Our federation of farm cooperatives sprays rice and other field crops for its members.
We invite offers for an unmanned crop-spraying helicopter, flown by an operator who stands at the field's edge.

1. Deliver 200 a year, all alike.
2. Carry 16 kg of spray liquid. Take-off mass, all tanks full: 100 kg at most.
3. Spray out the full load within 10 minutes on a wide setting. Have a narrow setting for field edges.
4. Fly 30 minutes before refuelling or recharging. This is done by hand in the field, where there is no mains supply.
5. Hover at 35 °C with full load. Work in dust, drizzle and spray mist.
6. Main rotor disc: 3.5 m across at most, for narrow farm tracks. With the main blades off, the helicopter must fit a van bay 3.2 m long, 1.0 m wide and 1.3 m high.
7. One person must be able to move it, unloaded, over a level yard, lifting no more than 150 N.
8. Control is on our licensed 72 MHz band. The helicopter must level itself and hold a set ground speed.
9. If power fails in the air, both rotors must keep turning, so that the operator can still land it.
10. Take a 3 g landing at full load without lasting bend.
11. On-board supply is 12 V, to suit our depot chargers. It must start without outside equipment.
12. Tender rules bar single-source spares: bearings, shaft seals and spray nozzles must be standard sizes.
13. Spray pump and outlets must come off as one unit for washing, with one hand key.
14. The maker is a machining, sheet-metal and plastics shop. It lays up no fibre laminate and moulds no threads.

---

**What hovering at 100 kg asks for**

1. *Rotor size.* The rotor must hold up 981 N. A disc 3.13 m across has 7.69 m², so the ideal power is 981^1.5 / √(2 × 1.225 × 7.69) = 7.1 kW, or about 11.8 kW at 60% efficiency. A 2.5 m disc would need 14.8 kW. I take 3.13 m, inside the 3.5 m limit.

2. *Tail.* 11.8 kW at 838 rpm is 134 N m. With the tail shaft 1.8 m behind the mast, that asks for 75 N of side thrust, and about 1.5 kW. With gear losses the total is near 13.8 kW.

3. *Petrol or battery.* Half an hour at 13.8 kW is 6.9 kWh, a pack of about 35 kg at 200 Wh/kg. Engine, cooling and fuel together come to about 22 kg, and fuel can be poured from a can. Petrol it is.

**An engine that hovers without a headwind**

4. *Layout.* I choose a two-stroke flat twin, 56 × 50 mm, 246 cc, for 15.4 kW at 6,350 rpm. Its pistons move outward together, so their main forces cancel; a single of that size would shake the frame and the gyros.

5. *Cooling.* There is no ram air in a hover. The cylinders are water-cooled, and a 176 × 290 mm radiator slopes in the nose, where a scoop leads the rotor's downwash through it.

6. *Clutch and freewheel.* Lined shoes grip an 80 mm drum from 3,400 rpm and carry 34 N m at full speed; the engine gives 15,400 / 665 = 23 N m. A sprag freewheel in the drum's hub lets the rotors run on. It sits ahead of the gearbox, so the tail rotor stays driven too.

**7.58 to 1 in a small case**

7. A single bevel pair with a 15-tooth pinion would need a 114-tooth wheel, 342 mm across at module 3. I split the ratio: spur gears of 19 and 48 teeth, then bevels of 15 and 45. The crown wheel is then 135 mm across. The mast receives at most 15,400 / 87.8 = 175 N m.

8. The mast is 25 mm hardened shafting in two 6205 bearings 152 mm apart. An M10 fitted bolt joins it to the yoke: 175 / 0.025 = 7 kN on each shear plane, or 89 MPa.

**Driving a rotor 1.8 m aft**

9. A 12 mm shaft spanning the 1.39 m to the tail would whirl near 750 rpm, far below its 4,640 rpm, and would need bearings along the boom. So a 372 mm shaft (first whirl near 10,000 rpm) runs only to a mitre gearbox at the boom's root, and a 15 mm toothed belt runs inside the boom. Two jack screws tension it; shims then hold the setting.

10. One servo sets tail pitch through a bell crank and a sliding sleeve. On its 12 mm arm, 2 N m gives 167 N. Counterweights on the blade bolts cancel the blades' urge to turn flat.

**Blades without laminate**

11. Main blades are routed from straight-grained ash. A brass bar 1,180 mm long in the nose moves the centre of mass forward, against flutter. The trailing edge is swept up, so that the air hardly twists the blade.

12. Each blade pulls about 17 kN. Where the root is 68 mm wide and 14 mm thick, its rounded nose and a 6.1 mm hole leave about 810 mm², so the wood sees at most 17,000 / 810 = 21 MPa. Two aluminium plates, glue and five fitted M6 bolts take the pull out. Without the glue each bolt would press the wood at 17,000 / (5 × 6 × 14) = 40 MPa, which is close to crushing, so the glue matters.

13. At the flap pin the 24 mm spindle keeps 137 mm² beside its 14 mm hole: 124 MPa in 42CrMo4. The M10 screw that holds the thrust bearing on takes the same pull on 58 mm², or 293 MPa. The needle thrust bearing is rated at 39 kN static.

14. Three servos lift and tilt the swashplate; on 22 mm arms they give 91 N each at rated torque. A stabilizer bar with paddles steadies the rotor and feeds into blade pitch through mixing arms. Steering the blades by servo alone needs fewer parts, but leaves all damping to the electronics.

**Frame, legs and yard wheels**

15. The frame is a riveted channel of 2.5 mm sheet with milled bulkheads at the legs. At 200 a year, laser and brake need no press dies.

16. Two arched leaves of 7075-T6, 40 × 10 mm, carry the runners. At 3 g each rear leg takes 2,943 × 230 / 445 / 2 = 761 N, 301 mm from its bolt: 229 N m over 517 mm³ at the 9 mm hole is 443 MPa, against a yield near 500.

17. Small wheels ahead of the runners touch only when the tail is lifted by its grip. With the centre of mass at the mast, lifting it about the runners' front bends takes 700 × 332 / 2,211 = 105 N.

**Keeping 16 litres balanced**

18. One belly tank would crowd the pump and hide its filler. Two tanks, each filled with 8 L, hang beside the mast, centred 20 mm ahead of it, so emptying them changes the fore-and-aft trim by only 157 × 0.02 = 3 N m. Their hoses meet at one strainer, which lets the two levels even out; one full tank beside an empty one would pull 78 × 0.334 = 26 N m sideways.

19. Side nozzles hang 1,476 mm apart, well inside the disc and away from its tip vortices. A motor valve switches to one centre nozzle for edges. The booms fold aft under the tanks. Boom hoses run outside the tubes and loop under each fold.

**12 V, wires and signals**

20. A 150 W generator charges a 6 Ah battery, which also cranks the engine. The controller, with gyros and accelerometers, sits in a gasketed box on rubber mounts and reads satellite speed, heading and the 72 MHz receiver. Each branch on the controller's board has its own fuse. The coolant pump is fed from the main switch through a 3 A fuse on the switch panel, because on the ignition's fuse a shorted pump would stop the engine. The harnesses are tied to the frame.

**Making 200 a year**

- Laser and bend: frame, brackets, pedestals. The tail boom is a 1.2 mm cone, rolled and seam-welded.
- Investment casting: gear case, mast tower, cylinders, heads and pistons, whose hollows are costly to mill.
- Milling: clutch housing, crankcase, yoke and levers.
- Turning, then hobbing and grinding for gears: shafts, drum, spindles.
- Vacuum forming: ASA covers. Rotational moulding: tanks, with turned necks welded on because threads cannot be moulded.
- Bought: bevel gears, bearings, seals, belt, carburettor, radiator, servos, pump, nozzles.

**Assembly and service**

1. Rivet the frame; add tank bars and landing gear.
2. Build the gearbox, with bearings pressed onto their shafts; add clutch drum, mast and servo deck.
3. Build the engine and slide it onto the clutch housing.
4. Add exhaust, radiator and hoses.
5. Fit mitre gearbox, boom, tail case, belt and tail shaft; tension and shim.
6. Fit tail rotor, swashplate and head, then the stabilizer bar.
7. Fit fuel tank, battery and controller, then the covers on seven rubber hooks.
8. Fit the sprayer, then the blades; track them.

**Check against the brief**

- Volume: not shown. Machine and assembly hours per aircraft have to be worked out for 200 a year.
- Maker's processes: met for laminate and threads, as nothing is laid up and the tank necks are turned; the castings need a foundry.
- Take-off mass: met with 16 kg of spray. 71.4 + 16 = 87.4 kg; another 6 kg for fluids would still keep it under 95. Brimful it is missed: each tank holds about 12 L, and 71.4 + 24 + 6 = 101 kg, so the tanks must shrink or get an overflow at 8 L. Wooden blades, metal boom and milled cases cost mass.
- Spraying time: met by rating. Two size 02 nozzles pass 1.94 L/min at 0.44 MPa, so 16 L takes 8.3 of the 10 minutes. Narrow setting: met. Spray pattern: to be tested.
- 30 minutes: to be tested. At 0.45 kg/kWh it burns about 4.2 of 6 L.
- Hot hover and weather: to be tested; power margin is about 1.6 kW at 15 °C. At 35 °C the engine loses about 1 kW and the rotors need 0.5 kW more, which leaves 0.1 kW at 100 kg, or about 1.5 kW at 93 kg. The radiator's heat load has to be worked out.
- Rotor disc: met, 3.13 m.
- Van bay: met at 2.87 × 0.88 × 1.16 m against 3.2 × 1.0 × 1.3, booms folded and stabilizer bar turned fore and aft.
- Yard lift: met by calculation, about 105 N dry to raise the tail, and at most 700 × 446 / 2,325 = 134 N on the wheels; full fuel adds some 13 N.
- 72 MHz control: met. Levelling and speed hold: to be tested.
- Rotors run on: met by the freewheel; landings to be tested.
- 3 g landing: to be tested. The legs hold a level touchdown by calculation, with little in hand; one runner touching first has to be worked out, and the rest of the load path needs sums and a drop test.
- 12 V and self-starting: met. Mean load is 10 A against 10.4 A generated, which is thin: it has to be measured, and a larger generator fitted if it falls short. There is no charging socket, so a depot charger goes on the battery's terminals with the left cover off.
- Standard spares: met for rolling bearings, most shaft seals, nozzles and the yard wheels, which turn on stock 8 x 10 mm bushes; missed for the levers' small pivot bushes and the tail's bronze pitch sleeve, which are turned to our own sizes, and for the 25 x 35 x 5 mm input seal: DIN 3760 has it 7 mm wide, so the clutch housing must make room. Before release, levers must turn on stock bushes, and the sleeve slide on stock liners. Stock lengths change the levers' thickness, so the links' clearances have to be worked out; liners thin the sleeve's wall, so its strength has to be worked out.
- Sprayer removal: met by calculation. Two M5 screws take one 4 mm key; two rubber plugs, hoses and connectors come off by hand. With its booms spread, the unit is 350 - 82 = 268 mm high from the side nozzles' tips to the top of its side plates. It passes sideways between runner and tank outlet, which leave 300 - 18 = 282 mm; tanks hung 45 mm lower would leave only 237 mm. So it slides out while the aircraft stands on its runners, and no one reaches beneath an aircraft held up by hand.

The changes due before release aren't in the model yet: it still has the pivot bushes and pitch sleeve turned to our own sizes, the 5 mm wide input seal, and the 12 L tanks without an overflow.

One hazard stays open: there is no rotor brake, so people must wait for the blades to stop. Either the buyer agrees to that, or a brake must be added. Trade-offs I accept: the gearbox's small rear input bearing has an estimated life of 2,800 hours at full power. The stabilizer levers hide two rod screws, so the bar must be unhooked and turned to reach them.

design.py (build123d, millimetres) builds the pieces and their assembly, and ends with product, the parts list, where each made piece names the folder of its shop programs. Its other words: bodies: what moves as one, the first standing still; joins: how the copies of a body hold; joints: a tree, each at 0 in the pose drawn; stops: copies that meet at the end of a range; loops: pins that close a linkage; couples: gears, screws, belts and cables; cables: drawn only; order: each copy with the way it comes from, and how far; show: about six seconds of the product at work; yearly: how many are made in a year; spec: the ratings, loads, sizes and flows of such a product; drives: what moves each axis; tools: tool points with their payload; balances: it walks, flies, swims or balances; harnesses: wires and cables with their ends, holds and runs, cut to length. Part 1 of 6:

FILE: design.py
"""Unmanned crop-spraying helicopter. The nose points to -y, the aircraft's left is +x, the mast stands on x = y = 0."""
import functools
import itertools
import math
from contextlib import contextmanager

from build123d import *


X, Y, Z = Vector(1, 0, 0), Vector(0, 1, 0), Vector(0, 0, 1)
CUT, KEEP = Mode.SUBTRACT, Mode.INTERSECT
SIDES = (1, -1)


def polar(radius, degrees):
    return radius * math.cos(math.radians(degrees)), radius * math.sin(math.radians(degrees))


def ring(radius, count, first=0):
    return [polar(radius, first + 360 * k / count) for k in range(count)]


def grid(u, v):
    return [(a * u, b * v) for a in SIDES for b in SIDES]


# Threads and standard parts
PITCH = {3: 0.5, 4: 0.7, 5: 0.8, 6: 1, 8: 1.25, 10: 1.5, 14: 1.25}
CLEAR = {3: 3.4, 4: 4.5, 5: 5.5, 6: 6.6, 8: 9, 10: 10.5}
CAP_HEAD = {3: 5.5, 4: 7, 5: 8.5, 6: 10, 8: 13, 10: 16}
BUTTON_HEAD, SUNK_HEAD = {3: 5.7, 4: 7.6, 5: 9.5, 6: 10.5}, 9  # ISO 7380; ISO 10642 M4
LOCK_NUT = {4: (7, 3.2, 5), 5: (8, 4.7, 6.2), 6: (10, 5.2, 7), 10: (16, 8.4, 11.4)}  # across flats, hexagon, height
BEARINGS = {"688": (8, 10.6, 16, 5), "6001": (12, 17.1, 28, 8), "6005": (25, 32, 47, 12), "6201": (12, 18.4, 32, 10), "6204": (20, 28.6, 47, 14), "6205": (25, 33.6, 52, 15),
            "6303": (17, 26.5, 47, 14), "16005": (25, 33.3, 47, 8), "NJ204": (20, 29.7, 47, 14),
            "6803": (17, 19.9, 26, 5), "6810": (50, 55, 65, 7), "6903": (17, 21.2, 30, 7)}  # ISO 15: bore, inner ring, outside, width
NAMED_BEARINGS = {"6303": "ball bearing 6303 17x47x14", "6810": "ball bearing 6810-2RS 50x65x7", "16005": "ball bearing 16005-2Z 25x47x8", "NJ204": "cylindrical roller bearing NJ204 20x47x14",
                  "688": "ball bearing 688-2RS 8x16x5", "6001": "ball bearing 6001-2RS 12x28x8", "6803": "ball bearing 6803-2RS 17x26x5", "6903": "ball bearing 6903-2RS 17x30x7"}
CIRCLIPS = {"DIN 471 16": (15.2, 19.6, 1), "DIN 471 20": (19, 23, 1.2), "SW 50": (48.8, 53.4, 1.5),
            "SB 26": (27, 23.5, 1.2), "SB 47": (48.2, 43.6, 1.5), "SB 65": (66.2, 61.6, 1.5)}  # groove, free edge, thickness; SW and SB are snap rings without lugs, for shafts and bores
END_FLOAT = 0.1  # of a ring in its groove, and of a shaft between two bearings
CLINCH_NUT, THIN_NUT = {4: (5.4, 7.9, 2), 5: (6.4, 8.7, 2), 6: (8.7, 11, 4)}, {8: (13, 4), 10: (16, 5), 12: (18, 6)}  # hole, body, height; across flats, height
RIVET_D, RIVET_HOLE, WELD_GAP = 4, 4.2, 0.25
LEAD_IN, TIGHT, SHRUNK = 0.5, 0.011, 0.03  # chamfer at seats; interference at a bearing ring (twice that from 40 across); interference of a part that is fitted warm

# Skin. Rows along y: y, half width, bottom, widest line, top, fullness above and below. Rows along z: z, half width, front, back.
SHELL = [(-783, 64, 490, 509, 533, 2.6, 2.6), (-768, 88, 477, 508, 551, 3.2, 3.2), (-740, 108, 463, 506, 584, 3.8, 3.6), (-700, 120, 452, 506, 618, 4, 3.8),
         (-600, 146, 430, 510, 686, 3.8, 3.8), (-480, 174, 400, 516, 746, 3.2, 3.6), (-360, 194, 380, 520, 778, 2.7, 3.6), (-200, 205, 365, 525, 796, 2.5, 3.6),
         (0, 203, 350, 530, 804, 2.4, 3.6), (190, 186, 350, 535, 796, 2.4, 3.4), (305, 164, 350, 535, 772, 2.6, 3.2), (350, 153, 350, 532, 728, 2.8, 3.2),
         (400, 140, 350, 528, 680, 2.8, 3.2), (540, 106, 364, 520, 662, 2.6, 2.8), (618, 91.5, 380, 514, 622.5, 2.4, 2.6)]
COLLAR = [(720, 132, -200, 300), (800, 108, -142, 212), (835, 95, -108, 156), (862, 81, -84, 96)]
BLISTER = [(-450, 150, 470, 490, 510, 2, 2), (-400, 196, 436, 486, 545, 2.4, 2.4), (-340, 232, 402, 482, 580, 2.8, 2.8), (-275, 243, 395, 482, 592, 3, 3),
           (-220, 232, 402, 482, 585, 2.8, 2.8), (-160, 180, 440, 484, 545, 2.4, 2.4)]
TAIL_POD = [(1595, 50, 440, 536, 600, 2.2, 2.6), (1670, 46, 440, 536, 600, 2.4, 2.6), (1720, 44.5, 440, 536, 604, 2.6, 2.8), (1850, 44.5, 440, 536, 608, 2.8, 3),
            (1875, 34, 452, 540, 604, 2.4, 2.4), (1892, 14, 490, 545, 586, 2, 2)]
FIN = [(560, 34, 1690, 1884), (620, 29, 1745, 1908), (690, 20, 1812, 1936), (755, 12, 1880, 1966), (768, 10, 1902, 1964)]
COVER_WALL, SEAM_GAP, HEM_Z, COLLAR_Z, COVER_END = 2, 0.5, 420, 855, 610
TAIL_HEM_Z, TAIL_COVER_Y, END_DRAFT = 479, 1600, 0.03
TAIL_EAR, TAIL_BULGE = (1622, 497, 50), (1780, 545, 51)  # y, z and the skin's x
RIM_W, RIM_H = 12, 2.5  # raised round the radiator's window and the oval vents
ROOF_LEAN, WINDOW_AT, WINDOW, FILLER_HOLE_Z, PANEL_NOTCH = 20, (-578, 685), (94, 156), 790, (44, 105, 225)
OVAL_VENT, GILL = (212, 551, 104, 58), ((-410, 548), (-310, 556), 20)
HOOK_Y, HOOK_SPAN = (-745, -410, -315, -220, 150, 305, 500), 22
COVER_POSTS = [(20, 488, 201), (362, 550, 150)]  # y, z and the skin's x
BOOM_ROOT, BOOM_END, BOOM_WALL = (440, 92, 107, 505), (1700, 42, 56, 536), 1.2  # y, half width, half height, middle

# Frame and landing gear
FRAME_HALF, FRAME_T, FLOOR_Z, DECK_Z, FRAME_FRONT, TRAY_END = 75, 2.5, 300, 400, -255, 600
PLATE_T = 3
WEB_Y = BOOM_ROOT[0] - PLATE_T
CHEEK_X = FRAME_HALF + PLATE_T
LEAF_Y, LEAF_W, LEAF_T, LEAF_BOLT_X = (-230, 215), 40, 10, 50
TRACK, RUNNER_D, LOOP_R, RUNNER_FRONT, RUNNER_BACK = 702, 18, 48, -380, 335
LEAF_X = (TRACK - RUNNER_D - LEAF_T) / 2
LEAF_KNEE, LEAF_SLOPE = 150, 20
LEAF_HALF = [(LEAF_KNEE, FLOOR_Z - LEAF_T / 2, 400), (LEAF_X, FLOOR_Z - LEAF_T / 2 - (LEAF_X - LEAF_KNEE) * math.tan(math.radians(LEAF_SLOPE)), 160), (LEAF_X, 1, 0)]
LEAF_PATH = [(-x, z, r) for x, z, r in LEAF_HALF[::-1]] + LEAF_HALF
RUNNER_Z = (RUNNER_D / 2, RUNNER_D / 2 + 2 * LOOP_R)
RUNNER_PATH = [(0, y, RUNNER_Z[k]) for y, k in ((LEAF_Y[0] + 18, 1), (RUNNER_FRONT, 1), (RUNNER_FRONT, 0), (RUNNER_BACK, 0), (RUNNER_BACK, 1), (LEAF_Y[1] - 18, 1))]
WHEEL_Y, WHEEL_Z, WHEEL_D, WHEEL_W = -446, 64, 72, 20
BAR_X, BAR_Z, BAR_D, BAR_Y, ARM_SCREW_Z = 175, 385, 20, (-285, 300), (338, 358)
BULKHEAD_T = 20
ARM_LEG_T = 15
PEDESTAL_Y, PEDESTAL_Z, PEDESTAL_HALF = (0, 235), 511, 68
PEDESTAL_RIVETS = [(s * y, 385) for s in SIDES for y in (46, 60)]
PEDESTAL_GAP, CROSS_WEB_Z, CROSS_WEB_RIVETS = 38, (402, 478), [(53, z) for z in (430, 411, 449, 468)]
FLOOR_RIVETS = [(y, 317) for y in (-205, -183, 130, 270, 320)]
BRACKET_RIVETS = [(y, z) for y in (355, 415) for z in (340, 362, 382)]
SHELF_RIVETS = [(-187, 338), (-187, 385), (-101, 385), (-101, 363)]
BRACE_ENDS = (CROSS_WEB_RIVETS[0], (355, 580))
BATTERY = (80, -200, 423, 70, 113, 105)  # corner and sizes

# Drive train: teeth, bearings and shafts
CRANK_Z, SPUR_MODULE, INPUT_TEETH, WHEEL_TEETH, TAKE_OFF_TEETH, SPUR_W, BACKLASH = 478, 2, 19, 48, 26, 18, 0.12
BEVEL_MODULE, PINION_TEETH, CROWN_TEETH, BEVEL_FACE, PINION_BACK, CROWN_BACK = 3, 15, 45, 22, 72, 63
PINION_TOE = 47.7
PINION_SEAT, PINION_KEY_Z, PINION_KEY_L, PINION_KEY_H = 17, 50.5, 18, 3  # a low key, DIN 6885-3, leaves the rim under the pinion's teeth
MITRE_MODULE, MITRE_TEETH, MITRE_BACK, MITRE_PIN = 2, 20, 32, 27
LAY_RISE = SPUR_MODULE * (INPUT_TEETH + WHEEL_TEETH) / 2
LAY_Z = CRANK_Z + LAY_RISE
TAKE_OFF_ANGLE = 225
TAKE_OFF_X, TAKE_OFF_DROP = polar(SPUR_MODULE * (WHEEL_TEETH + TAKE_OFF_TEETH) / 2, TAKE_OFF_ANGLE)
TAKE_OFF_Z = LAY_Z + TAKE_OFF_DROP
JOINT_Y, SPUR_ROOM, HOUSING_T, CASE_TOP, CASE_BORE, CASE_WALL = -90, 22, 40, 590, 146, 5
CASE_LUGS, CASE_FEET, FOOT_T, CASE_PILOT, CASE_PIN = ring(82, 6), grid(66, 56), 12, 44, (42, 44)
POT_FILLER, POT_DRAIN, LEVEL_PLUG, SPUR_DRAIN = (51, 0), (84, PEDESTAL_Z + 10.5), (-28, CRANK_Z - 6), (0, JOINT_Y - SPUR_ROOM / 2)
WHEEL_SEAT, HOUSING_FOOT = 25, CRANK_Z - 53
HOUSING_SCREWS = [(x, CRANK_Z + z) for x, z in ((30, 119), (-30, 119), (59, 57), (-69, 66), (-84, -6), (-14, -31), (36, -2))]
HOUSING_DOWELS = [(x, CRANK_Z + z) for x, z in ((50, 22), (-58, -25))]
MAST_D, MAST_Z, CROWN_PINS, TOWER_TOP, FLANGE_T = 25, (569, 1012), (43, 54), 775, 8
MAST_STEPS = [(MAST_D + TIGHT, LAY_Z + CROWN_BACK + 16), (MAST_D - 0.03, TOWER_TOP - 16), (MAST_D + TIGHT, TOWER_TOP), (MAST_D - 0.03, MAST_Z[1])]  # shafting 25 k6, ground down where things slide
CROSS_Y, ANGLE_BOX = WEB_Y - 31, (-88, -14, 36, 30)  # intermediate gearbox: its two sides, its front from the cross shaft, half height
ANGLE_BORE, ANGLE_SCREWS = 44, ring(26.5, 4, 45)
ANGLE_MOUNT, ANGLE_DOWELS = [[(x, TAKE_OFF_Z + s * 24) for x in row for s in SIDES] for row in ((-62, -32), (-47,))]
ROOT_SCREWS = [(55, 460), (55, 550), (0, 585), (-50, 560), (0, 425)]
DRIVE_SHAFT = (JOINT_Y + 40, CROSS_Y - MITRE_BACK - 52)
BELT_W, PULLEY_TEETH, PULLEY_D = 15, 30, 46.6  # HTD 5M; the belt of 2940 is taut with its pulleys 1395 apart

# Engine: its inside
ENGINE_Y, BORE, STROKE, CONROD, STAGGER = -270, 56, 50, 95, 12.5
CASE_HALF, CASE_LONG, CHAMBER_D, REGISTER_D, SPIGOT_D = 52, 58, 86, 94, 70
CASE_BOLTS, CASE_DOWELS, HEAD_BOLTS, REED_SCREWS, STATOR_SCREWS = grid(44, 44), [(24, -45), (-24, -45)], grid(34, 34), grid(18, 31), ring(30, 3, 90)
WEB_D, WEB_T, WEB_FACE, MID_WEB_T, CRANK_PIN_D, PISTON_PIN_D, ROD_W = 82, 14, 20, 10, 20, 14, 14
CRANK_PIN_SEAT, BIG_END_D, SMALL_END_D = CRANK_PIN_D - 0.09, 26, 18
BALANCE_D, BALANCE_HOLES = 20, [polar(28.5, s * 60) for s in SIDES]  # beside the crank pin, against pin and big end
HUB_SEAT, TAPER_L, FLYWHEEL_FACE = 70, 28, 22
JOURNAL_D, CRANK_TAPER, TAPER_DRAW, HUB_WASHER_T = 20, 1 / 10, 1, 4  # taper 1:10, DIN 254; the crank ends short of each hub, so that the screw draws the hub tight
CRANK_END, NOSE_D = HUB_SEAT + TAPER_L, JOURNAL_D - CRANK_TAPER * TAPER_L
CYLINDER_L, CYLINDER_D, PORT_AT, PORT_FACE, PORT_SCREW, WATER_AT, HEAD_T, PLUG_SEAT = 95, 86, 56, 44, 25, 84, 12, 22.7
PIN_CLIP = (14.6, 24.1, 1.1)  # DIN 472 groove: diameter, from the middle, width
TRANSFERS, SKIRT, GASKET_T = [polar(23.5, s * angle) for s in SIDES for angle in (70, 120)], 27, 0.5
PISTON_PLAY, RING_GROOVE, PEG_D = (0.08, 0.24, 0.4), (20, 21.6), 1.5  # play when cold: at the skirt, under the ring, at the top land
JACKET, JACKET_Z, WATER_HOLES = (63, 77), (60, 73), [polar(35, s * angle) for s in SIDES for angle in (11, 25)]  # its floor: beside and over the exhaust port
RING_MODULE, RING_TEETH, STARTER_TEETH, FLYWHEEL_SCREWS = 1.5, 106, 12, ring(28, 3)
STARTER_AT, PUMP_AT, COIL_AT, THROTTLE_AT = polar(RING_MODULE * (RING_TEETH + STARTER_TEETH) / 2, 120), (50, 92), (50, 165), (-52, 172)
CABLE_STOP_AT, PLATE_Z, ARM_RIVETS = (-18, THROTTLE_AT[1] - 22), (-54, 204), [(-CASE_LONG - 17, z) for z in (-40, 45, 115, 190)]
CARB_Z, AIR_BOX_Y, AIR_BOX_T, INLET_X, INLET_Z = 665, -150, 56, 132, 612
DRUM_D, SHOE_R, SHOE_W, SHOE_Z, SHOE_LIFT, SPIDER, SHOULDER_L, STACK_L = 80, 37, 23.6, 18, 0.4, (14, 24), 10, 6.4
DRUM_Z, DRUM_L, DRUM_SEAT, FREEWHEEL_Z, FREEWHEEL_W, LOW_KEY = 41, 62, 47, 51, 14, 4  # from the gearbox's joint face
DRUM_PLAY = 0.02  # g6: the drum's bearing and the keyed freewheel slide onto the input shaft, between its shoulder and a circlip
PIPE_D, PIPE_R, PIPE_FRONT, MUFFLER_Y, MUFFLER_D, MUFFLER_L = 32, 48, -498, -325, 130, 320
PIPE_X, PIPE_TOP = CASE_HALF + PORT_AT, CRANK_Z - PORT_FACE
PIPE_Z = PIPE_TOP - PIPE_R - 12
MUFFLER_Z = PIPE_Z - 2 * PIPE_R
PIPE_PATHS = {s: [(0, ENGINE_Y + s * STAGGER, PIPE_TOP - 1), (0, ENGINE_Y + s * STAGGER, PIPE_Z), (0, PIPE_FRONT, PIPE_Z), (0, PIPE_FRONT, MUFFLER_Z), (0, MUFFLER_Y - 45, MUFFLER_Z)] for s in SIDES}
MUFFLER_DISH = [(0, -0.5), (36, -0.5, 20), (MUFFLER_D / 2 + 0.6, 16, 8), (MUFFLER_D / 2 + 0.6, 32)]
BAFFLE_X, HANGER_T, HANGER_SCREWS = 55, 2, [(s * 75, -44) for s in SIDES]
TAIL_PIPE_PATH, TAIL_PIPE_R = [(0, 0, -20), (0, 0, -MUFFLER_D / 2 - 16), (0, 30, -MUFFLER_D / 2 - 52)], 40
RADIATOR_AT, RADIATOR_SLOPE, RADIATOR = (-562, 652), 29, (176, 290, 32)  # middle of its upper face; wide, long, thick
RADIATOR_LUGS, RADIATOR_STUBS, GRILLE_SCREWS = (-70, 70), [(64, -131), (-64, 161)], grid(76, 110)

# Main rotor: bearings and link lengths
ROTOR_D, HUB_Z, SWASH_Z, WASHOUT_Z, SEESAW_Z, TOP_Z = 3130, 1000, 878, 928, 1064, 1080
AZIMUTH, CONING, COLLECTIVE = -66, 2, 8
FLAP_PIN_D, SPINDLE_D, YOKE_BORE, DROOP, DROOP_LIP = 12, 24, 30, 5, 64
YOKE_HALF, YOKE_END, YOKE_FOOT, MAST_BOLT_Z, FLAP_PIN, GUIDE_PIN = 20, 50, 954, 966, 33, (14, 14)
MAIN_HOLDER = dict(start=20, end=150, barrel=42, fork=50, code="6903", waist=22, inner=28, outer=58, race=30.4, slot=30, throat=92, flats=44, bolt=128, screw=10, pad_at=19)
TAIL_HOLDER = dict(start=13, end=79, barrel=27, fork=32, code="688", waist=11, inner=19, outer=31, race=21.4, slot=7, throat=50, flats=28, bolt=69, screw=5, pad_at=11)
MAIN_BLADE = dict(chord=135, thick=16, root=14, flat=190, nose=38, tab=25, reflex=7, screw=10, eye=14, heel=24, span=ROTOR_D / 2 - FLAP_PIN - MAIN_HOLDER["bolt"])
NOSE_WEIGHT = (200, 1180, -25, 12, 8)  # from, long, ahead of the pitch axis, wide, high
WEIGHT_PINS, ROOT_BOLTS, EDGE_TAPE = range(100, 1100, 330), [(45, 8), (75, -8), (105, 8), (135, -8), (165, 0)], (480, 900, 24, 0.4)  # tape: from, long, back from the nose, thick
ARM_SCREWS, ARM_REACH, MIXER = (37, 50), 42, (18, -26)
SWASH_BALL_R, SWASH_ARM_R, SWASH_DROP, WASHOUT_ARM, SEESAW = 33, 52, 14, 36, (13, 62, 10)
BAR_SPAN, STABILIZER_D, PADDLE = 760, 10, (320, 530, 96, 14)  # paddle: from, to, chord, thickness
PADDLE_PIN, PADDLE_SLEEVE, SEESAW_FLAP = 360, 24, 10
LEVER_POST_D, LEVER_POST_L = 10, 34
LEVER_T, LEVER_GAP, BUSH_D = 6, 0.2, 7
THRUST_T, SHIM_T = 7.5, 1  # the shim keeps the thrust bearing off the radial bearing's inner ring
BALL_D, BALL_RISE, BALL_NECK, SOCKET_L, ROD_D, ROD_GAP = 9, 8, 6, 23, 4, 14
SERVO_ANGLES, SERVO_R, SERVO_Z, HORN, SHORT_HORN, HORN_TOP, SERVO_EARS = (90, 210, 330), 97, 635, 22, 12, 22, (-20.5, 50.5)
GUIDE_Y, GUIDE_SLOT, GUIDE_SCREWS = -58, 10, [(0, TOWER_TOP - 12), (0, TOWER_TOP - 40)]

# Tail
TAIL_Y, TAIL_Z, TAIL_X, TAIL_ROTOR_D, TAIL_PITCH = 1800, 545, -118, 535, 5
TAIL_BLADE = dict(chord=60, thick=8, root=7, flat=35, nose=17, tab=0, reflex=0, screw=5, eye=8, heel=15, span=TAIL_ROTOR_D / 2 - TAIL_HOLDER["bolt"])
TAIL_BUSH_L, COUNTERWEIGHT_D, COUNTERWEIGHT_L = 19.6, 15, 14
BELT_SHIM_T, TAIL_FLANGE = 3, (34, 30, 8)  # flange: half width, half height, thickness
TAIL_CASE = (22, BOOM_END[0] + BELT_SHIM_T, 1850, 478, 582)  # half width, front, back, bottom, top
TAIL_CASE_SCREWS, JACK_SCREWS = [[(s * 28.5, BOOM_END[3] + z) for s in SIDES for z in rows] for rows in ((-20, 20), (0,))]
TAIL_DOWELS = [(s * 17, BOOM_END[3] + s * 14) for s in SIDES]
TAIL_COVER_SCREW, PILLAR_D = (1840, BOOM_END[3]), 10
SHAFT_D, TAIL_BALL_R, CROSSHEAD_X, SHIFT_X, SHIFT_PIN_Z, CRANK_AT, CRANK_ARM = 12, 25, -68, -48, 500, (5, 1770), 30
SLEEVE_PIN, WHIP_LEAN = 14, 24
RUDDER_Y, RUDDER_OFFSET, SENSOR_Y = 1330, 18, 840
GUARD_PATH = [(1816, 473, 0), (1862, 473, 10), (1896, 236, 14), (1926, 232, 14), (1944, 252, 0)]
AERIAL_AT, AERIAL_SCREWS, BLOCK_SCREWS, BLOCK_FOOT = (47, 1834, 452), (1824, 1840), [(22, -12), (22, 10), (-26, 10)], 5

# Fuel tank, sprayer and electrics
FUEL_LOBES, FUEL_HALF, FILLER_Y, FILLER_D, FILLER_Z, TANK_WALL = [(180, 541, 30), (335, 541, 30), (335, 650, 30), (280, 725, 30), (180, 725, 30)], 74, 250, 48, 815, 3
FUEL_OUTLET = (185, 545)
NECK_L, NECK_WALL, NECK_PITCH, NECK_THREAD, CAP_THREAD, SEAL_T, SEAL_GAP, SEAL_SEAT, VENT_D = 36, 6, 3, (7, 22), 18, 2, 1.6, 3, 6  # down from the inside of the cap
TANK_AT, TANK, NECK_D, NECK_H, CAP_D, OUTLET_Y = (334, -20, 320), (212, 300, 232), 180, 280, 196, -44
BAND_Z, BAND_W, BAND_SINK = 120, 25, 3
FUEL_CAP, TANK_CAP = (FILLER_D, FILLER_D + 14, 24, 8), (NECK_D, CAP_D, 34, 24)  # thread, over the ribs, height, ribs
TANK_LOBES = [(s * (TANK[0] / 2 - r), e * (TANK[1] / 2 - r), r) for s, e, r in ((1, -1, 100), (1, 1, 100), (-1, 1, 72), (-1, -1, 72))]
STAY_D, STAY_R, STAY_HALF, STAY_TOP = 16, 42, 78, 676
STAY_X, STAY_Z = TANK_AT[0] - TANK[0] / 2 - STAY_D / 2 - 0.2, TANK_AT[2]
KEEPER_Z = TANK_AT[2] + BAND_Z + BAND_W / 2 + 2.5
STAY_PATH = [(x, s * STAY_HALF, z) for s in SIDES for x, z in ((170, STAY_Z), (0, STAY_Z), (0, STAY_TOP))[::s]]
BAR_PINS = (*LEAF_Y, TANK_AT[1] - STAY_HALF, TANK_AT[1] + STAY_HALF)
CARRIER_Z, CARRIER_Y, CARRIER_PINS = 172, (-170, 100), ((-95, 338), (85, 338))
SPRAY_Z, SPRAY_D, FOLD_X, KNUCKLE_L, SPRAY_RISE, DROP_X, DROP_D, NOZZLE_Z = 250, 16, 385, 45, 11, 738, 14, 140
SPRAY_KNEE, TRAY_RIVETS = 75, [(y, CARRIER_Z + 17) for y in (-158, -80, 0, 88)]
DROP_TOP = SPRAY_Z + (DROP_X - FOLD_X - SPRAY_KNEE) * math.tan(math.radians(SPRAY_RISE))
SPRAY_PATH = [(20, 0, 0), (SPRAY_KNEE, 0, 0), (DROP_X - FOLD_X - polar(14, SPRAY_RISE)[0], 0, DROP_TOP - SPRAY_Z - polar(14, SPRAY_RISE)[1])]
PUMP_Y, PUMP_FEET, UNDERSLUNG = 50, grid(45, 38), {"strainer": (-32, -62), "valve": (50, -150), "nozzle": (0, -130)}
BOX_Y, BOX_Z, BOX, BOX_WALL = 530, 317.5, (130, 154, 36), 5
BOX_LIP, LID_GASKET_T, GASKET_SEAT, WIRE_GATE, BOX_RIBS = 1.5, 2, BOX[2] - 1.6, (48, 7), (9, 15, 21, 27)  # gate: half width, floor
BOX_FEET, LID_SCREWS, BOARD, BOARD_SCREWS, BOARD_Z = grid(40, 30), grid(58, 70), (104, 110, 1.6), grid(47, 32), 12
BOARD_PEGS = [(x, -50.3) for x in (-24, -8.9, -1.2, 12.6, 17.3)] + [(s * 2.35, 50.3) for s in SIDES]
WIRE_WAYS = {"Front": [(-39.6, 17.8, 7), (-24, 17.8, 5.3), (-5, 17.8, 6), (15, 17.8, 5.7), (34.3, 17.1, 3.5)], "Rear": [(0, 17.8, 5), (29.5, 17.1, 3)]}  # x, z and diameter of each plug's bundle
PANEL_KNEE, PANEL_SLOPE, PANEL_L, PANEL_SCREWS = 690, 42, 105, [(32, 613), (-32, 613)]
KEEL_CLIPS = (690, 960, 1080, 1200, 1400, 1525, 1650)
KEEL_SCREWS, NUT_FLANGE = (SENSOR_Y - 58, SENSOR_Y + 58, RUDDER_Y - 50, RUDDER_Y + 20), 1
DECK_MOUNTS, GROMMET_AT = [(54, 290), (54, 130), (56, -60), (58, -190), (-56, -20), (-60, -140)], (30, 365)
CHEEK_MOUNTS, BRACKET_MOUNTS, PLATE_MOUNTS, FLOOR_MOUNTS = [(-14, 486), (-54, 486)], [(420, 490), (420, 590)], [(68, -18), (76, 28)], [(-24, 265), (-24, 180), (20, 65), (40, -70)]
RELAY_AT, RELAY_EAR, RELAY_STUDS, REGULATOR_SCREWS = (-12, 120), 39, (-24, -8, 8, 24), [(385, 455), (385, 535)]
RELAY_SCREWS = [(RELAY_AT[0] + s * RELAY_EAR, RELAY_AT[1]) for s in SIDES]
BATTERY_STUDS, STARTER_STUDS, GENERATOR_LEAD, SERVO_SOCKET, SOCKET_H = [(-19, 40), (19, 40)], [(0, 9), (0, -9)], (2, 68), (29, -17), 4
BARB_Y, HOSE_D, HOSE_R = 11.5, 16, 28
BARB_SEAT, BARB_SHANK = 10, 6  # reamed; the shank fills the jacket's wall
PANEL_UNITS = {"Main switch": (12, (-20, 24)), "Starter button": (12, (20, 24)), "Warning lamp": (8, (0, 46)), "Satellite antenna": (10, (0, 80)), "Coolant fuse": (12, (-26, 50))}  # thread, place


# ---------------------------------------------------------------- sketches and features
def top(z):
    """Sketch plane with x, y; it extrudes upward."""
    return Plane.XY.offset(z)


def side(x):
    """Sketch plane with y, z; it extrudes toward +x."""
    return Plane.YZ.offset(x)


def front(y):
    """Sketch plane with x, z; it extrudes toward the nose."""
    return Plane.XZ.offset(-y)


def rounded(points, radii, closed):
    """Lines through the points, with an arc of the given radius at each corner."""
    stops, edges = [], []
    for k, (p, r) in enumerate(zip(points, radii)):
        if r and (closed or 0 < k < len(points) - 1):
            a, b = (points[k - 1] - p).normalized(), (points[(k + 1) % len(points)] - p).normalized()
            half = math.acos(a.dot(b)) / 2
            stops.append((p + a * (r / math.tan(half)), p + (a + b).normalized() * (r / math.sin(half) - r), p + b * (r / math.tan(half))))
        else:
            stops.append((p,))
    for k, stop in enumerate(stops):
        if len(stop) == 3:
            edges.append(Edge.make_three_point_arc(*stop))
        following = stops[(k + 1) % len(stops)][0]
        if (closed or k < len(stops) - 1) and (following - stop[-1]).length > 1e-6:
            edges.append(Edge.make_line(stop[-1], following))
    return Wire(edges)


def outline(plane, *corners):
    """A polygon of corners (u, v) or (u, v, radius)."""
    if sum(a[0] * b[1] - a[1] * b[0] for a, b in zip(corners, corners[1:] + corners[:1])) < 0:
        corners = corners[::-1]
    return plane * Face(rounded([Vector(c[0], c[1]) for c in corners], [c[2] if len(c) > 2 else 0 for c in corners], True))


def pad(plane, u0, u1, v0, v1, radius=0):
    return outline(plane, (u0, v0, radius), (u1, v0, radius), (u1, v1, radius), (u0, v1, radius))


def discs(plane, d, *centres):
    with BuildSketch(plane) as sketch:
        with Locations(*(centres or [(0, 0)])):
            Circle(d / 2)
    return sketch.sketch


def oval(plane, u, v, half_u, half_v):
    with BuildSketch(plane) as sketch:
        with Locations((u, v)):
            Ellipse(half_u, half_v)
    return sketch.sketch


def hexagon(plane, across):
    return outline(plane, *ring(across / math.sqrt(3), 6))


def lobes(plane, *circles, grow=0):
    """What a band drawn round the circles (u, v, radius) encloses; they are listed anticlockwise."""
    circles = [(Vector(u, v), r + grow) for u, v, r in circles]
    pairs = list(zip(circles, circles[1:] + circles[:1]))
    ways = [math.degrees(math.atan2((b - a).Y, (b - a).X) - math.acos((r - s) / (b - a).length)) for (a, r), (b, s) in pairs]
    edges = []
    for k, ((a, r), (b, s)) in enumerate(pairs):
        turn = (ways[k] - ways[k - 1]) % 360
        edges.append(Edge.make_three_point_arc(*(a + Vector(polar(r, ways[k] - turn * f)) for f in (1, 0.5, 0))))
        edges.append(Edge.make_line(a + Vector(polar(r, ways[k])), b + Vector(polar(s, ways[k]))))
    return plane * Face(Wire(edges))


def eared(plane, d, ears, ear_r, blend):
    """A disc with an ear out to each of the given places, blended in."""
    with BuildSketch(plane) as sketch:
        Circle(d / 2)
        for u, v in ears:
            SlotCenterPoint((u / 2, v / 2), (u, v), 2 * ear_r)
        corners = [p for p in sketch.vertices() if abs(math.hypot(p.X, p.Y) - d / 2) < 1e-4]
        fillet([p for p in corners if any(abs(abs(p.X * v - p.Y * u) / math.hypot(u, v) - ear_r) < 1e-4 for u, v in ears)], blend)
    return sketch.sketch


def folded(plane, t, *path):
    """The section of a strip, t thick, along a middle line of corners (u, v) or (u, v, radius); bends have t inside unless given."""
    points, left, right = [Vector(c[0], c[1]) for c in path], [], []
    for k, p in enumerate(points):
        a = (p - points[k - 1] if k else points[1] - p).normalized()
        b = (points[k + 1] - p).normalized() if k < len(path) - 1 else a
        out = Z.cross(a + b) * (t / 2 / (1 + a.dot(b)))
        r, turn, bend = path[k][2] if len(path[k]) > 2 else 1.5 * t, math.copysign(t / 2, a.cross(b).Z), 0 < k < len(path) - 1
        left.append(((p + out).X, (p + out).Y, bend * (r - turn)))
        right.append(((p - out).X, (p - out).Y, bend * (r + turn)))
    return outline(plane, *left, *right[::-1])


def channel(plane, t, half, back, edge):
    """A U of sheet: half its outer width, where the outside of its back lies, and where its legs end."""
    u, v = half - t / 2, back + math.copysign(t / 2, edge - back)
    return folded(plane, t, (-u, edge), (-u, v), (u, v), (u, edge))


def profile(*corners):
    """Half a section about z, from corners (diameter, z) or (diameter, z, radius)."""
    return outline(Plane.XZ, *[(c[0] / 2, *c[1:]) for c in corners])


def stepped(start, outside, inside=0, edge=LEAD_IN):
    """Half a section about z of steps (diameter, up to z), outside and inside, chamfered at both ends. A plain bore is just its diameter."""
    lines = []
    for steps, way in ((outside, -1), (inside if isinstance(inside, list) else [(inside, outside[-1][1])], 1)):
        line = [p for (d, z), z0 in zip(steps, [start] + [s[1] for s in steps]) for p in ((d, z0), (d, z))]
        (d0, z0), (d1, z1) = line[0], line[-1]
        first = [(d0 + 2 * way * edge, z0), (d0, z0 + edge)] if d0 and edge else [line[0]]
        last = [(d1, z1 - edge), (d1 + 2 * way * edge, z1)] if d1 and edge else [line[-1]]
        lines.append(first + line[1:-1] + last)
    return profile(*lines[0], *lines[1][::-1])


def drill(plane, d, depth, *centres):
    """Holes from a sketch plane: along its normal, or against it if depth is negative."""
    extrude(discs(plane, d, *centres), depth, mode=CUT)


def tap(plane, size, depth, *centres):
    """Blind tapped holes, with the core hole three pitches deeper."""
    drill(plane, size, depth, *centres)
    drill(plane, size - PITCH[size], depth + math.copysign(3 * PITCH[size], depth), *centres)


def seat(plane, d, depth, *centres):
    """Bores with a lead-in."""
    drill(plane, d, depth, *centres)
    for centre in centres or [(0, 0)]:
        mouth = Plane(plane.from_local_coords(centre), z_dir=plane.z_dir * math.copysign(1, depth))
        add(Solid.make_cone(d / 2 + LEAD_IN, d / 2, LEAD_IN, mouth), mode=CUT)


def keyseat(d, width, z0, z1, high=0):
    """DIN 6885 seat on the +x side of a shaft along z; high: of a key that isn't square."""
    extrude(lobes(side(d / 2 - 0.6 * (high or width)), (0, z0 + width / 2, width / 2), (0, z1 - width / 2, width / 2)), 2 * width, mode=CUT)


def groove(circlip, z):
    """The step (diameter, up to z) of a circlip's groove that starts at z."""
    return CIRCLIPS[circlip][0], z + CIRCLIPS[circlip][2] + END_FLOAT


def keyway_top(d, width, high=0):
    return d / 2 + 0.4 * (high or width) + 0.2


def keyway(d, width, z0, z1, high=0):
    """DIN 6885 way on the +x side of a bore along z."""
    extrude(pad(top(z0), 0, keyway_top(d, width, high), -width / 2, width / 2), z1 - z0, mode=CUT)


def taper_bore():
    """A hub's seat on the crank, along z: the taper carries the torque, and the key sets the angle."""
    revolve(profile((0, 0), (JOURNAL_D, 0), (NOSE_D, TAPER_L), (0, TAPER_L)), Axis.Z, mode=CUT)
    keyway(NOSE_D, 5, 0, TAPER_L)


def socket(point, out, row, length, width=13):
    """The shroud of a sealed plug on a bought unit."""
    extrude(pad(Plane(point, x_dir=row, z_dir=out).offset(SOCKET_H), -length / 2, length / 2, -width / 2, width / 2, 3), -2 * SOCKET_H)


def terminals(plane, way, *centres):
    """M5 studs on a bought unit, each with its nut run down on a cable's ring."""
    extrude(discs(plane, 5, *centres), 8 * way)
    for centre in centres:
        extrude(hexagon(plane.shift_origin(plane.from_local_coords(centre)).offset(1.2 * way), 8), 4 * way)


def bent_tube(path, radius, d, wall):
    points = [Vector(p) for p in path]
    with BuildSketch(Plane(points[0], z_dir=points[1] - points[0])) as section:
        Circle(d / 2)
        Circle(d / 2 - wall, mode=CUT)
    sweep(section.sketch, rounded(points, [radius] * len(points), False))


def half_tooth(module, teeth, radius, backlash):
    """Half the angle, in radians, of a 20 degree involute tooth at that radius."""
    pitch, pressure = module * teeth / 2, math.radians(20)
    local = math.acos(min(pitch * math.cos(pressure) / radius, 1))
    return (math.pi * module / 2 - backlash) / (2 * pitch) + math.tan(pressure) - pressure - math.tan(local) + local


def spur(plane, module, teeth):
    pitch, edges = module * teeth / 2, []
    root, tip = pitch - 1.25 * module, pitch + module
    foot = max(root, pitch * math.cos(math.radians(20)))
    flank = [(r, math.degrees(half_tooth(module, teeth, r, BACKLASH))) for r in (foot, (foot + tip) / 2, tip)]
    for k in range(teeth):
        turn, step, wide = 360 * k / teeth, 360 / teeth, flank[0][1]
        rise, fall = [polar(r, turn - a) for r, a in flank], [polar(r, turn + a) for r, a in flank[::-1]]
        edges += [Edge.make_three_point_arc(*rise), Edge.make_three_point_arc(rise[-1], polar(tip, turn), fall[0]), Edge.make_three_point_arc(*fall)]
        gap = [polar(root, turn + wide), polar(root, turn + step - wide)]
        gap = [fall[-1], *gap, polar(foot, turn + step - wide)] if foot > root else gap
        edges += [Edge.make_line(a, b) for a, b in zip(gap, gap[1:])]
    return plane * Face(Wire(edges))


def bevel_gear(module, teeth, mate, face, hub, bore):
    """A bevel gear along +z with its apex at the origin; hub: its steps (diameter, z) behind the teeth. Spiral teeth are drawn straight"""
    cone, far = math.atan2(teeth, mate), module * math.hypot(teeth, mate) / 2
    near, virtual = 1 - face / far, teeth / math.cos(cone)

    def heel(height, scale=1.0):
        return 2 * scale * (far * math.sin(cone) + height * math.cos(cone)), scale * (far * math.cos(cone) - height * math.sin(cone))

    toe = tuple(round(v, 1) for v in heel(-1.6 * module, near))
    revolve(profile((bore, toe[1]), toe, heel(module, near), heel(module), heel(-1.6 * module), *hub, (bore, hub[-1][1])), Axis.Z)
    flank = [(h * module, math.degrees(math.pi / teeth - half_tooth(module, virtual, module * (virtual / 2 + h), 2 * BACKLASH) / math.cos(cone))) for h in (-1.25, -0.4, 0.3, 1.1)]
    gap = [(h, -a) for h, a in flank[::-1]] + flank + [(1.6 * module, 0)]
    ends = [Wire.make_polygon([(*polar(heel(h, s)[0] / 2, 180 / teeth + a), heel(h, s)[1]) for h, a in gap]) for s in (near - 0.04, 1.04)]
    with PolarLocations(0, teeth):
        add(Solid.make_loft(ends, True), mode=CUT)


def aerofoil(chord, nose, rise, thick, edge):
    """The back of a section, as two Bezier curves that meet at its thickest place; the pitch axis is at 0."""
    fore = [(0, rise), (0.002, rise + 0.55 * (thick - rise)), (0.12, thick), (0.28, thick)]
    aft = [(0.28, thick), (0.54, thick), (0.78, edge + 0.45 * (thick - edge)), (1, edge)]
    return [[(u * chord - nose, v) for u, v in curve] for curve in (fore, aft)]


def eased(rows, count):
    """Rows at even steps, on curves that pass through the given ones and never overshoot them."""
    steps = [math.hypot(b[0] - a[0], max(abs(v - u) for u, v in zip(a[1:], b[1:]))) for a, b in zip(rows, rows[1:])]
    rates = [[(v - u) / h for u, v in zip(a, b)] for a, b, h in zip(rows, rows[1:], steps)]
    slopes = [rates[0], *([2 * p * q / (p + q) if p * q > 0 else 0 for p, q in zip(a, b)] for a, b in zip(rates, rates[1:])), rates[-1]]
    out = []
    for i in range(count):
        s, k = i * sum(steps) / (count - 1), 0
        while k < len(steps) - 1 and s > steps[k]:
            s, k = s - steps[k], k + 1
        t, h = s / steps[k], steps[k]
        out.append([(1 + 2 * t) * (1 - t) ** 2 * a + t * (1 - t) ** 2 * h * p + t * t * (3 - 2 * t) * b + t * t * (t - 1) * h * q
                    for a, b, p, q in zip(rows[k], rows[k + 1], slopes[k], slopes[k + 1])])
    return out


def rib(row, count=16):
    """Points round the +x half of a row; top and bottom lean 3 degrees from the seam, for draft."""
    turns = [(math.sin(k * math.pi / count), math.cos(k * math.pi / count)) for k in range(count + 1)]
    if len(row) == 4:
        z, half, fore, aft = row
        return [Vector(half * c, (fore + aft) / 2 + s * ((aft - fore) / 2 - 0.05 * half * c), z) for c, s in turns]
    y, half, low, mid, high, above, below = row
    points = []
    for c, s in turns:
        n, rise = (above, high - mid) if s > 0 else (below, mid - low)
        r = (abs(c) ** n + abs(s) ** n) ** (-1 / n)
        points.append(Vector(half * r * c, y, mid + r * s * (rise - 0.05 * half * r * c)))
    return points


def half_body(rows, count, wall):
    """The +x half of a smooth body through the rows, reaching a little past the seam; with a wall, the room inside it."""
    along, net, wires = Z if len(rows[0]) == 4 else Y, [rib(row) for row in eased(rows, count)], []
    ends = [Plane(along * row[0], z_dir=inward - X * END_DRAFT) for row, inward in ((rows[0], along), (rows[-1], -along))]
    skin, last, spans = wall and max(half_body(rows, count, 0).faces(), key=lambda f: f.area), 2 * count if wall else count - 1, len(net[0]) - 1
    for i in range(last + 1):
        share = (1 - math.cos(math.pi * i / last)) / 4 + i / last / 2 if wall else i / last
        lean, points = along * END_DRAFT * (1 - 2 * share), []
        for k in range(spans + 1):
            p = skin.position_at(k / spans, share) if wall else net[i][k] + lean * net[i][k].X
            if wall:
                normal, cap = skin.normal_at(k / spans, share), ends[i > 0].z_dir * (i in (0, last))
                out = normal - cap * normal.dot(cap)
                p -= out * wall / out.dot(normal)
            points.append(p)
        flare, back = (points[0] - points[-1]).normalized(), (X + lean) * -(10 + wall + count / 10)
        skirt = Wire.make_polygon([points[-1], points[-1] + back - flare, points[0] + back + flare, points[0]], close=False)
        wires.append(Wire([Edge.make_spline(points, parameters=list(range(len(points)))), *skirt.edges()]))
    body = Solid.make_loft(wires)
    for end in ends if wall else ():
        body = body.split(end.offset(wall))
    return body


# ---------------------------------------------------------------- skin
def rims(wall):
    """Raised lands round the radiator's window and the oval vent, which ramp up from the skin."""
    skin, proud = max(half_body(SHELL, 44, 0).faces(), key=lambda f: f.area), half_body(SHELL, 44, wall - RIM_H)
    (y, z, long, high), roof = OVAL_VENT, roof_plane(*WINDOW_AT, ROOF_LEAN)

    def vent(grow):
        return [Vector(100, y + (long + grow) * u, z + (high + grow) * v) for u, v in ring(1, 24)]

    def window(grow):
        u, v = WINDOW[0] - 14, WINDOW[1] - 14
        stations = [(k * u / 4, v, 90) for k in (0.7, 1.8, 2.9)] + [(u, v, a) for a in (90, 60, 30, 0)] + [(u, k * v, 0) for k in (5 / 7, 3 / 7, 1 / 7)]
        half = [Vector(a, s * b) + Vector(polar(14 + grow, s * turn)) for s in SIDES for a, b, turn in stations[::s]]
        return [roof.from_local_coords((p.X, p.Y, -60)) for p in (Vector(-8, half[0].Y), *half, Vector(-8, half[-1].Y))]

    def over_skin(point, way, height):
        spot, normal = max(skin.find_intersection_points(Axis((abs(point.X), point.Y, point.Z), way)), key=lambda hit: hit[0].dot(way))
        spot += normal * (height - 1.08 * wall)
        return Vector(math.copysign(spot.X, point.X), spot.Y, spot.Z)

    def smooth(points):
        return Wire([Edge.make_spline(points, periodic=True, parameters=list(range(len(points) + 1)))])

    def cornered(points):
        sides = [points[a:b + 1] for a, b in itertools.pairwise((0, 4, 7, 14, 17, 21))]
        return Wire([*(Edge.make_spline(side, parameters=list(range(len(side)))) for side in sides), Edge.make_line(points[-1], points[0])])

    for edge, way, closed in ((vent, X, smooth), (window, roof.z_dir, cornered)):
        foot, crest = edge(RIM_W + 8), edge(RIM_W - 8)
        loops = [foot, [over_skin(p, way, -2) for p in foot], [over_skin(p, way, RIM_H + 2) for p in crest], [p + way * 260 for p in crest]]
        yield (proud & Solid.make_loft([closed(loop) for loop in loops], True)).solid()


@functools.cache
def shell_body(wall):
    hull, blister = half_body(SHELL, 44, wall), half_body(BLISTER, 12, wall)
    hull = hull.fillet(14 - wall, [min((e for e in hull.edges() if e.center().X > 1), key=lambda e: e.center().Y)])
    both = hull.fuse(blister).solid()
    return both.fillet(10 + wall, [max(new_edges(hull, blister, combined=both), key=lambda e: e.center().X)]).fuse(half_body(COLLAR, 8, wall), *rims(wall))


@functools.cache
def tail_body(wall):
    fin = half_body(FIN, 10, wall)
    tip = max((e for e in fin.edges() if e.center().X > 1), key=lambda e: e.center().Z)
    (y, z, face), (at_y, at_z, crest) = TAIL_EAR, TAIL_BULGE
    ear = Solid.make_cone(18 - 0.4 * wall, 10 - 0.4 * wall, 8, Plane((face - wall - 8, y, z), z_dir=X))
    arc = Edge.make_three_point_arc((0, -60, 36 - wall), (0, 0, 48 - wall), (0, 60, 36 - wall))
    bulge = Solid.revolve(Face(Wire([arc, *Wire.make_polygon([arc @ 1, (0, 60, 0), (0, -60, 0), arc @ 0], close=False).edges()])), 180, Axis.Y)
    return half_body(TAIL_POD, 22, wall).fuse(fin if wall else fin.chamfer(1.2, None, [tip]), ear, bulge.moved(Pos(crest - 48, at_y, at_z)))


def seam_plane(y):
    """The plane that touches the top seam of the side covers at y."""
    def height(at):
        lines = [[(r[0], r[4]) for r in eased(SHELL, 400)], [(r[3], r[0]) for r in eased(COLLAR, 100)][::-1]]
        return max(a[1] + (b[1] - a[1]) * (at - a[0]) / (b[0] - a[0]) for line in lines for a, b in zip(line, line[1:]) if a[0] <= at <= b[0])
    return Plane((0, y, height(y)), x_dir=X, z_dir=(0, height(y - 5) - height(y + 5), 10))


def roof_plane(y, z, lean):
    return Plane((0, y, z), x_dir=X, z_dir=Z.rotate(Axis.X, lean)).offset(-80)


def cover_window():
    return pad(roof_plane(*WINDOW_AT, ROOF_LEAN), -WINDOW[0], WINDOW[0], -WINDOW[1], WINDOW[1], 14)


def cover_back_cuts():
    plane = roof_plane(FILLER_Y, FILLER_HOLE_Z, -ROOF_LEAN)
    return [discs(plane, FILLER_D + 22), pad(plane, -PANEL_NOTCH[0], PANEL_NOTCH[0], *PANEL_NOTCH[1:], 10)]


def cover_side_cuts():
    return [oval(side(0), *OVAL_VENT), lobes(side(0), (*GILL[0], GILL[2] / 2), (*GILL[1], GILL[2] / 2)), discs(side(0), 26, (AIR_BOX_Y, INLET_Z + 10)),
            outline(side(0), (268, 390), (360, 458, 30), (518, 469, 40), (640, 614), (640, 390))]


@functools.cache
def make_left_cover():
    with BuildPart() as cover:
        add(shell_body(0))
        add(shell_body(COVER_WALL), mode=CUT)
        extrude(pad(side(SEAM_GAP), -800, COVER_END, HEM_Z, COLLAR_Z), 300, mode=KEEP)
        for cut in (cover_window(), *cover_back_cuts(), *cover_side_cuts()):
            extrude(cut, 300, mode=CUT)
        drill(side(100), 12, 150, *[post[:2] for post in COVER_POSTS])
        extrude([discs(seam_plane(y).offset(5), 5, (HOOK_SPAN, 0)).face() for y in HOOK_Y], -18, mode=CUT)
    return cover.part


def make_right_cover():
    return mirror(make_left_cover(), Plane.YZ)


def tail_cover_slant():
    return outline(side(0), (TAIL_COVER_Y - 30, 472), (TAIL_COVER_Y + 98, 632), (TAIL_COVER_Y - 30, 632))


@functools.cache
def make_left_tail_cover():
    with BuildPart() as cover:
        add(tail_body(0))
        add(tail_body(COVER_WALL), mode=CUT)
        extrude(pad(side(SEAM_GAP), TAIL_COVER_Y, 2000, TAIL_HEM_Z, 800), 100, mode=KEEP)
        extrude(tail_cover_slant(), 60, mode=CUT)
        drill(side(30), CLEAR[5], 30, TAIL_COVER_SCREW)
        drill(side(30), PILLAR_D + 2, 30, TAIL_EAR[:2])  # wide, so that the cover follows the tail case when the belt is set
    return cover.part


def tail_cover_cut():
    return pad(side(-60), TAIL_Y - 28, TAIL_Y + 28, TAIL_HEM_Z - 30, TAIL_Z + 28, 27)


def make_right_tail_cover():
    left = make_left_tail_cover()
    with BuildPart() as cover:
        add(left.mirror(Plane.YZ))
        extrude(tail_cover_cut(), 60, mode=CUT)
    return cover.part


def boom_station(y):
    """Half width, half height and middle of the boom at y."""
    return [a + (b - a) * (y - BOOM_ROOT[0]) / (BOOM_END[0] - BOOM_ROOT[0]) for a, b in zip(BOOM_ROOT[1:], BOOM_END[1:])]


def boom_body(wall, *ends):
    stations = [(y, *boom_station(y)) for y in ends]
    return Solid.make_loft([oval(front(y), 0, middle, half - wall, high - wall).wire() for y, half, high, middle in stations], True)


def boom_plane(y, angle):
    """The plane that touches the boom's skin at y, so many degrees up from its left side; its x runs aft."""
    (u, v), stations = polar(1, angle), [(at, *boom_station(at)) for at in (y, y + 1)]
    here, aft = [Vector(u * half, at, middle + v * high) for at, half, high, middle in stations]
    return Plane(here, x_dir=aft - here, z_dir=(aft - here).cross(Vector(-v * stations[0][1], 0, u * stations[0][2])))


def keel_plane(y):
    return boom_plane(y, 270)


def root_screws():
    return [boom_plane(BOOM_ROOT[0] + BULKHEAD_T / 2, angle) for angle in (0, 49, 90, 131, 180, 229, 270, 311)]


def tip_screws():
    return [boom_plane(BOOM_END[0] - BULKHEAD_T / 2, s * angle) for s in SIDES for angle in (45, 90, 135)]


def make_tail_boom():
    with BuildPart() as boom:
        add(boom_body(0, BOOM_ROOT[0] + SEAM_GAP, BOOM_END[0] - SEAM_GAP))
        add(boom_body(BOOM_WALL, BOOM_ROOT[0], BOOM_END[0]), mode=CUT)
        for plane in root_screws() + tip_screws():
            drill(plane.offset(1), CLEAR[5], -6)
        for y in KEEL_SCREWS + KEEL_CLIPS:
            drill(keel_plane(y).offset(1), 6 if y in KEEL_SCREWS else 5, -6)
        drill(side(-50), PILLAR_D + 0.2, 100, TAIL_EAR[:2])
    return boom.part


def make_cover_pillar():
    """Passes through the boom, and the ears of both tail covers; their washers seat on its ends."""
    half = TAIL_EAR[2]
    with BuildPart() as pillar:
        revolve(stepped(-half, [(PILLAR_D, half)]), Axis.Z)
        for s in SIDES:
            tap(top(s * half), 5, -s * 12)
    return pillar.part


def make_radiator_grille():
    """The black frame, vanes and scoop that lead the downwash through the radiator; z = 0 lies on the core."""
    half, end = RADIATOR[0] / 2 + 2, RADIATOR[1] / 2
    with BuildPart() as grille:
        extrude(pad(top(0), -half, half, -end, end, 12), 60)
        extrude(outline(side(-half), (-end, 0), (end, 0), (end, 30), (0, 56, 700), (-end, 28)), 2 * half, mode=KEEP)
        extrude(pad(top(3), 2.4 - half, half - 2.4, 2.4 - end, end - 2.4, 10), 60, mode=CUT)
        extrude(pad(top(0), -68, 68, 14 - end, end - 14, 6), 3, mode=CUT)
        for x in (-41, -1, 39):
            extrude(outline(side(x), (1 - end, 0), (end - 1, 0), (end - 1, 29), (0, 55, 700), (1 - end, 27)), 2)
        lips = [folded(top(z), 3, (-wide, y + curl), (-wide + 16, y, 14), (wide - 16, y, 14), (wide, y + curl)) for z, y, wide, curl in ((22, 1.6 - end, 84, 22), (138, -end - 52, 80, 10))]
        extrude(folded(top(0), 3, (-84, 23.6 - end), (-68, 1.6 - end, 14), (68, 1.6 - end, 14), (84, 23.6 - end)), 22)
        loft(lips, ruled=True)
        drill(top(0), CLEAR[5], 3, *GRILLE_SCREWS)
    return grille.part


def make_cover_hook():
    with BuildPart() as hook:
        extrude(pad(top(0), -HOOK_SPAN, HOOK_SPAN, -4, 4), 3)
        extrude(discs(top(0), 15, (HOOK_SPAN, 0), (-HOOK_SPAN, 0)), 3)
        drill(top(0), 4.8, 3, (HOOK_SPAN, 0), (-HOOK_SPAN, 0))
    return hook.part

def make_cover_post(skin):
    length = skin - CHEEK_X
    with BuildPart() as post:
        revolve(stepped(0, [(14, length - 9), (8, length + 5), (9.4, length + 8)]), Axis.Z)
        tap(top(0), 5, 12)
    return post.part


# ---------------------------------------------------------------- frame and landing gear
def make_frame_channel():
    with BuildPart() as frame:
        extrude(channel(front(WEB_Y - 5), FRAME_T, FRAME_HALF, DECK_Z, FLOOR_Z + 5), WEB_Y - 5 - FRAME_FRONT)
        wall = side(-FRAME_HALF)
        drill(wall, RIVET_HOLE, 2 * FRAME_HALF, *FLOOR_RIVETS, *BRACKET_RIVETS, *SHELF_RIVETS, *[(at + y, z) for at in PEDESTAL_Y for y, z in PEDESTAL_RIVETS])
        drill(wall, CLEAR[6], 2 * FRAME_HALF, *[(y, z) for y in LEAF_Y for z in ARM_SCREW_Z])
        drill(wall, 12, 2 * FRAME_HALF, CARRIER_PINS[0])
        drill(wall, CLINCH_NUT[5][0], 2 * FRAME_HALF, CARRIER_PINS[1])
        drill(top(DECK_Z), CLEAR[6], -FRAME_T, *[(s * 32, LEAF_Y[0]) for s in SIDES])
        drill(top(DECK_Z), 70, -FRAME_T, *[(0, y) for y in (0, 235)])
        drill(top(DECK_Z), 30, -FRAME_T, SPUR_DRAIN)
        drill(top(DECK_Z), 5, -FRAME_T, *DECK_MOUNTS)
        drill(top(DECK_Z), 50, -FRAME_T, GROMMET_AT)
        drill(top(DECK_Z), CLINCH_NUT[4][0], -FRAME_T, *RELAY_SCREWS)
    return frame.part


def make_frame_floor():
    half = FRAME_HALF - FRAME_T
    with BuildPart() as floor:
        extrude(channel(front(TRAY_END), FRAME_T, half, FLOOR_Z, FLOOR_Z + 26), TRAY_END - FRAME_FRONT)
        drill(side(-half), RIVET_HOLE, 2 * half, *FLOOR_RIVETS)
        drill(top(FLOOR_Z), CLEAR[8], FRAME_T, *[(s * LEAF_BOLT_X, y) for s in SIDES for y in LEAF_Y])
        drill(top(FLOOR_Z), CLEAR[4], FRAME_T, *[(x, BOX_Y + y) for x, y in BOX_FEET])
        drill(top(FLOOR_Z), 5, FRAME_T, *FLOOR_MOUNTS)
        drill(top(FLOOR_Z), 80, FRAME_T, *[(0, y) for y in (-130, 0, 130, 340)])
    return floor.part


def make_frame_bulkhead():
    half, low, high = FRAME_HALF - FRAME_T, FLOOR_Z + FRAME_T, DECK_Z - FRAME_T
    edge = [(half - 12, low), (half - 4, low + 8), (half - 4, low + 25, 8), (half, low + 29), (half, high, 5)]
    with BuildPart() as bulkhead:
        extrude(outline(front(BULKHEAD_T / 2), *edge, *[(-c[0], *c[1:]) for c in edge[::-1]]), BULKHEAD_T)
        extrude(pad(front(BULKHEAD_T / 2), -40, 40, low + 12, high - 20, 12), BULKHEAD_T, mode=CUT)
        for s in SIDES:
            tap(side(s * half), 6, -s * 15, *[(0, z) for z in ARM_SCREW_Z])
        tap(top(low), 8, 19, (LEAF_BOLT_X, 0), (-LEAF_BOLT_X, 0))
        tap(top(high), 6, -12, (32, 0), (-32, 0))
    return bulkhead.part
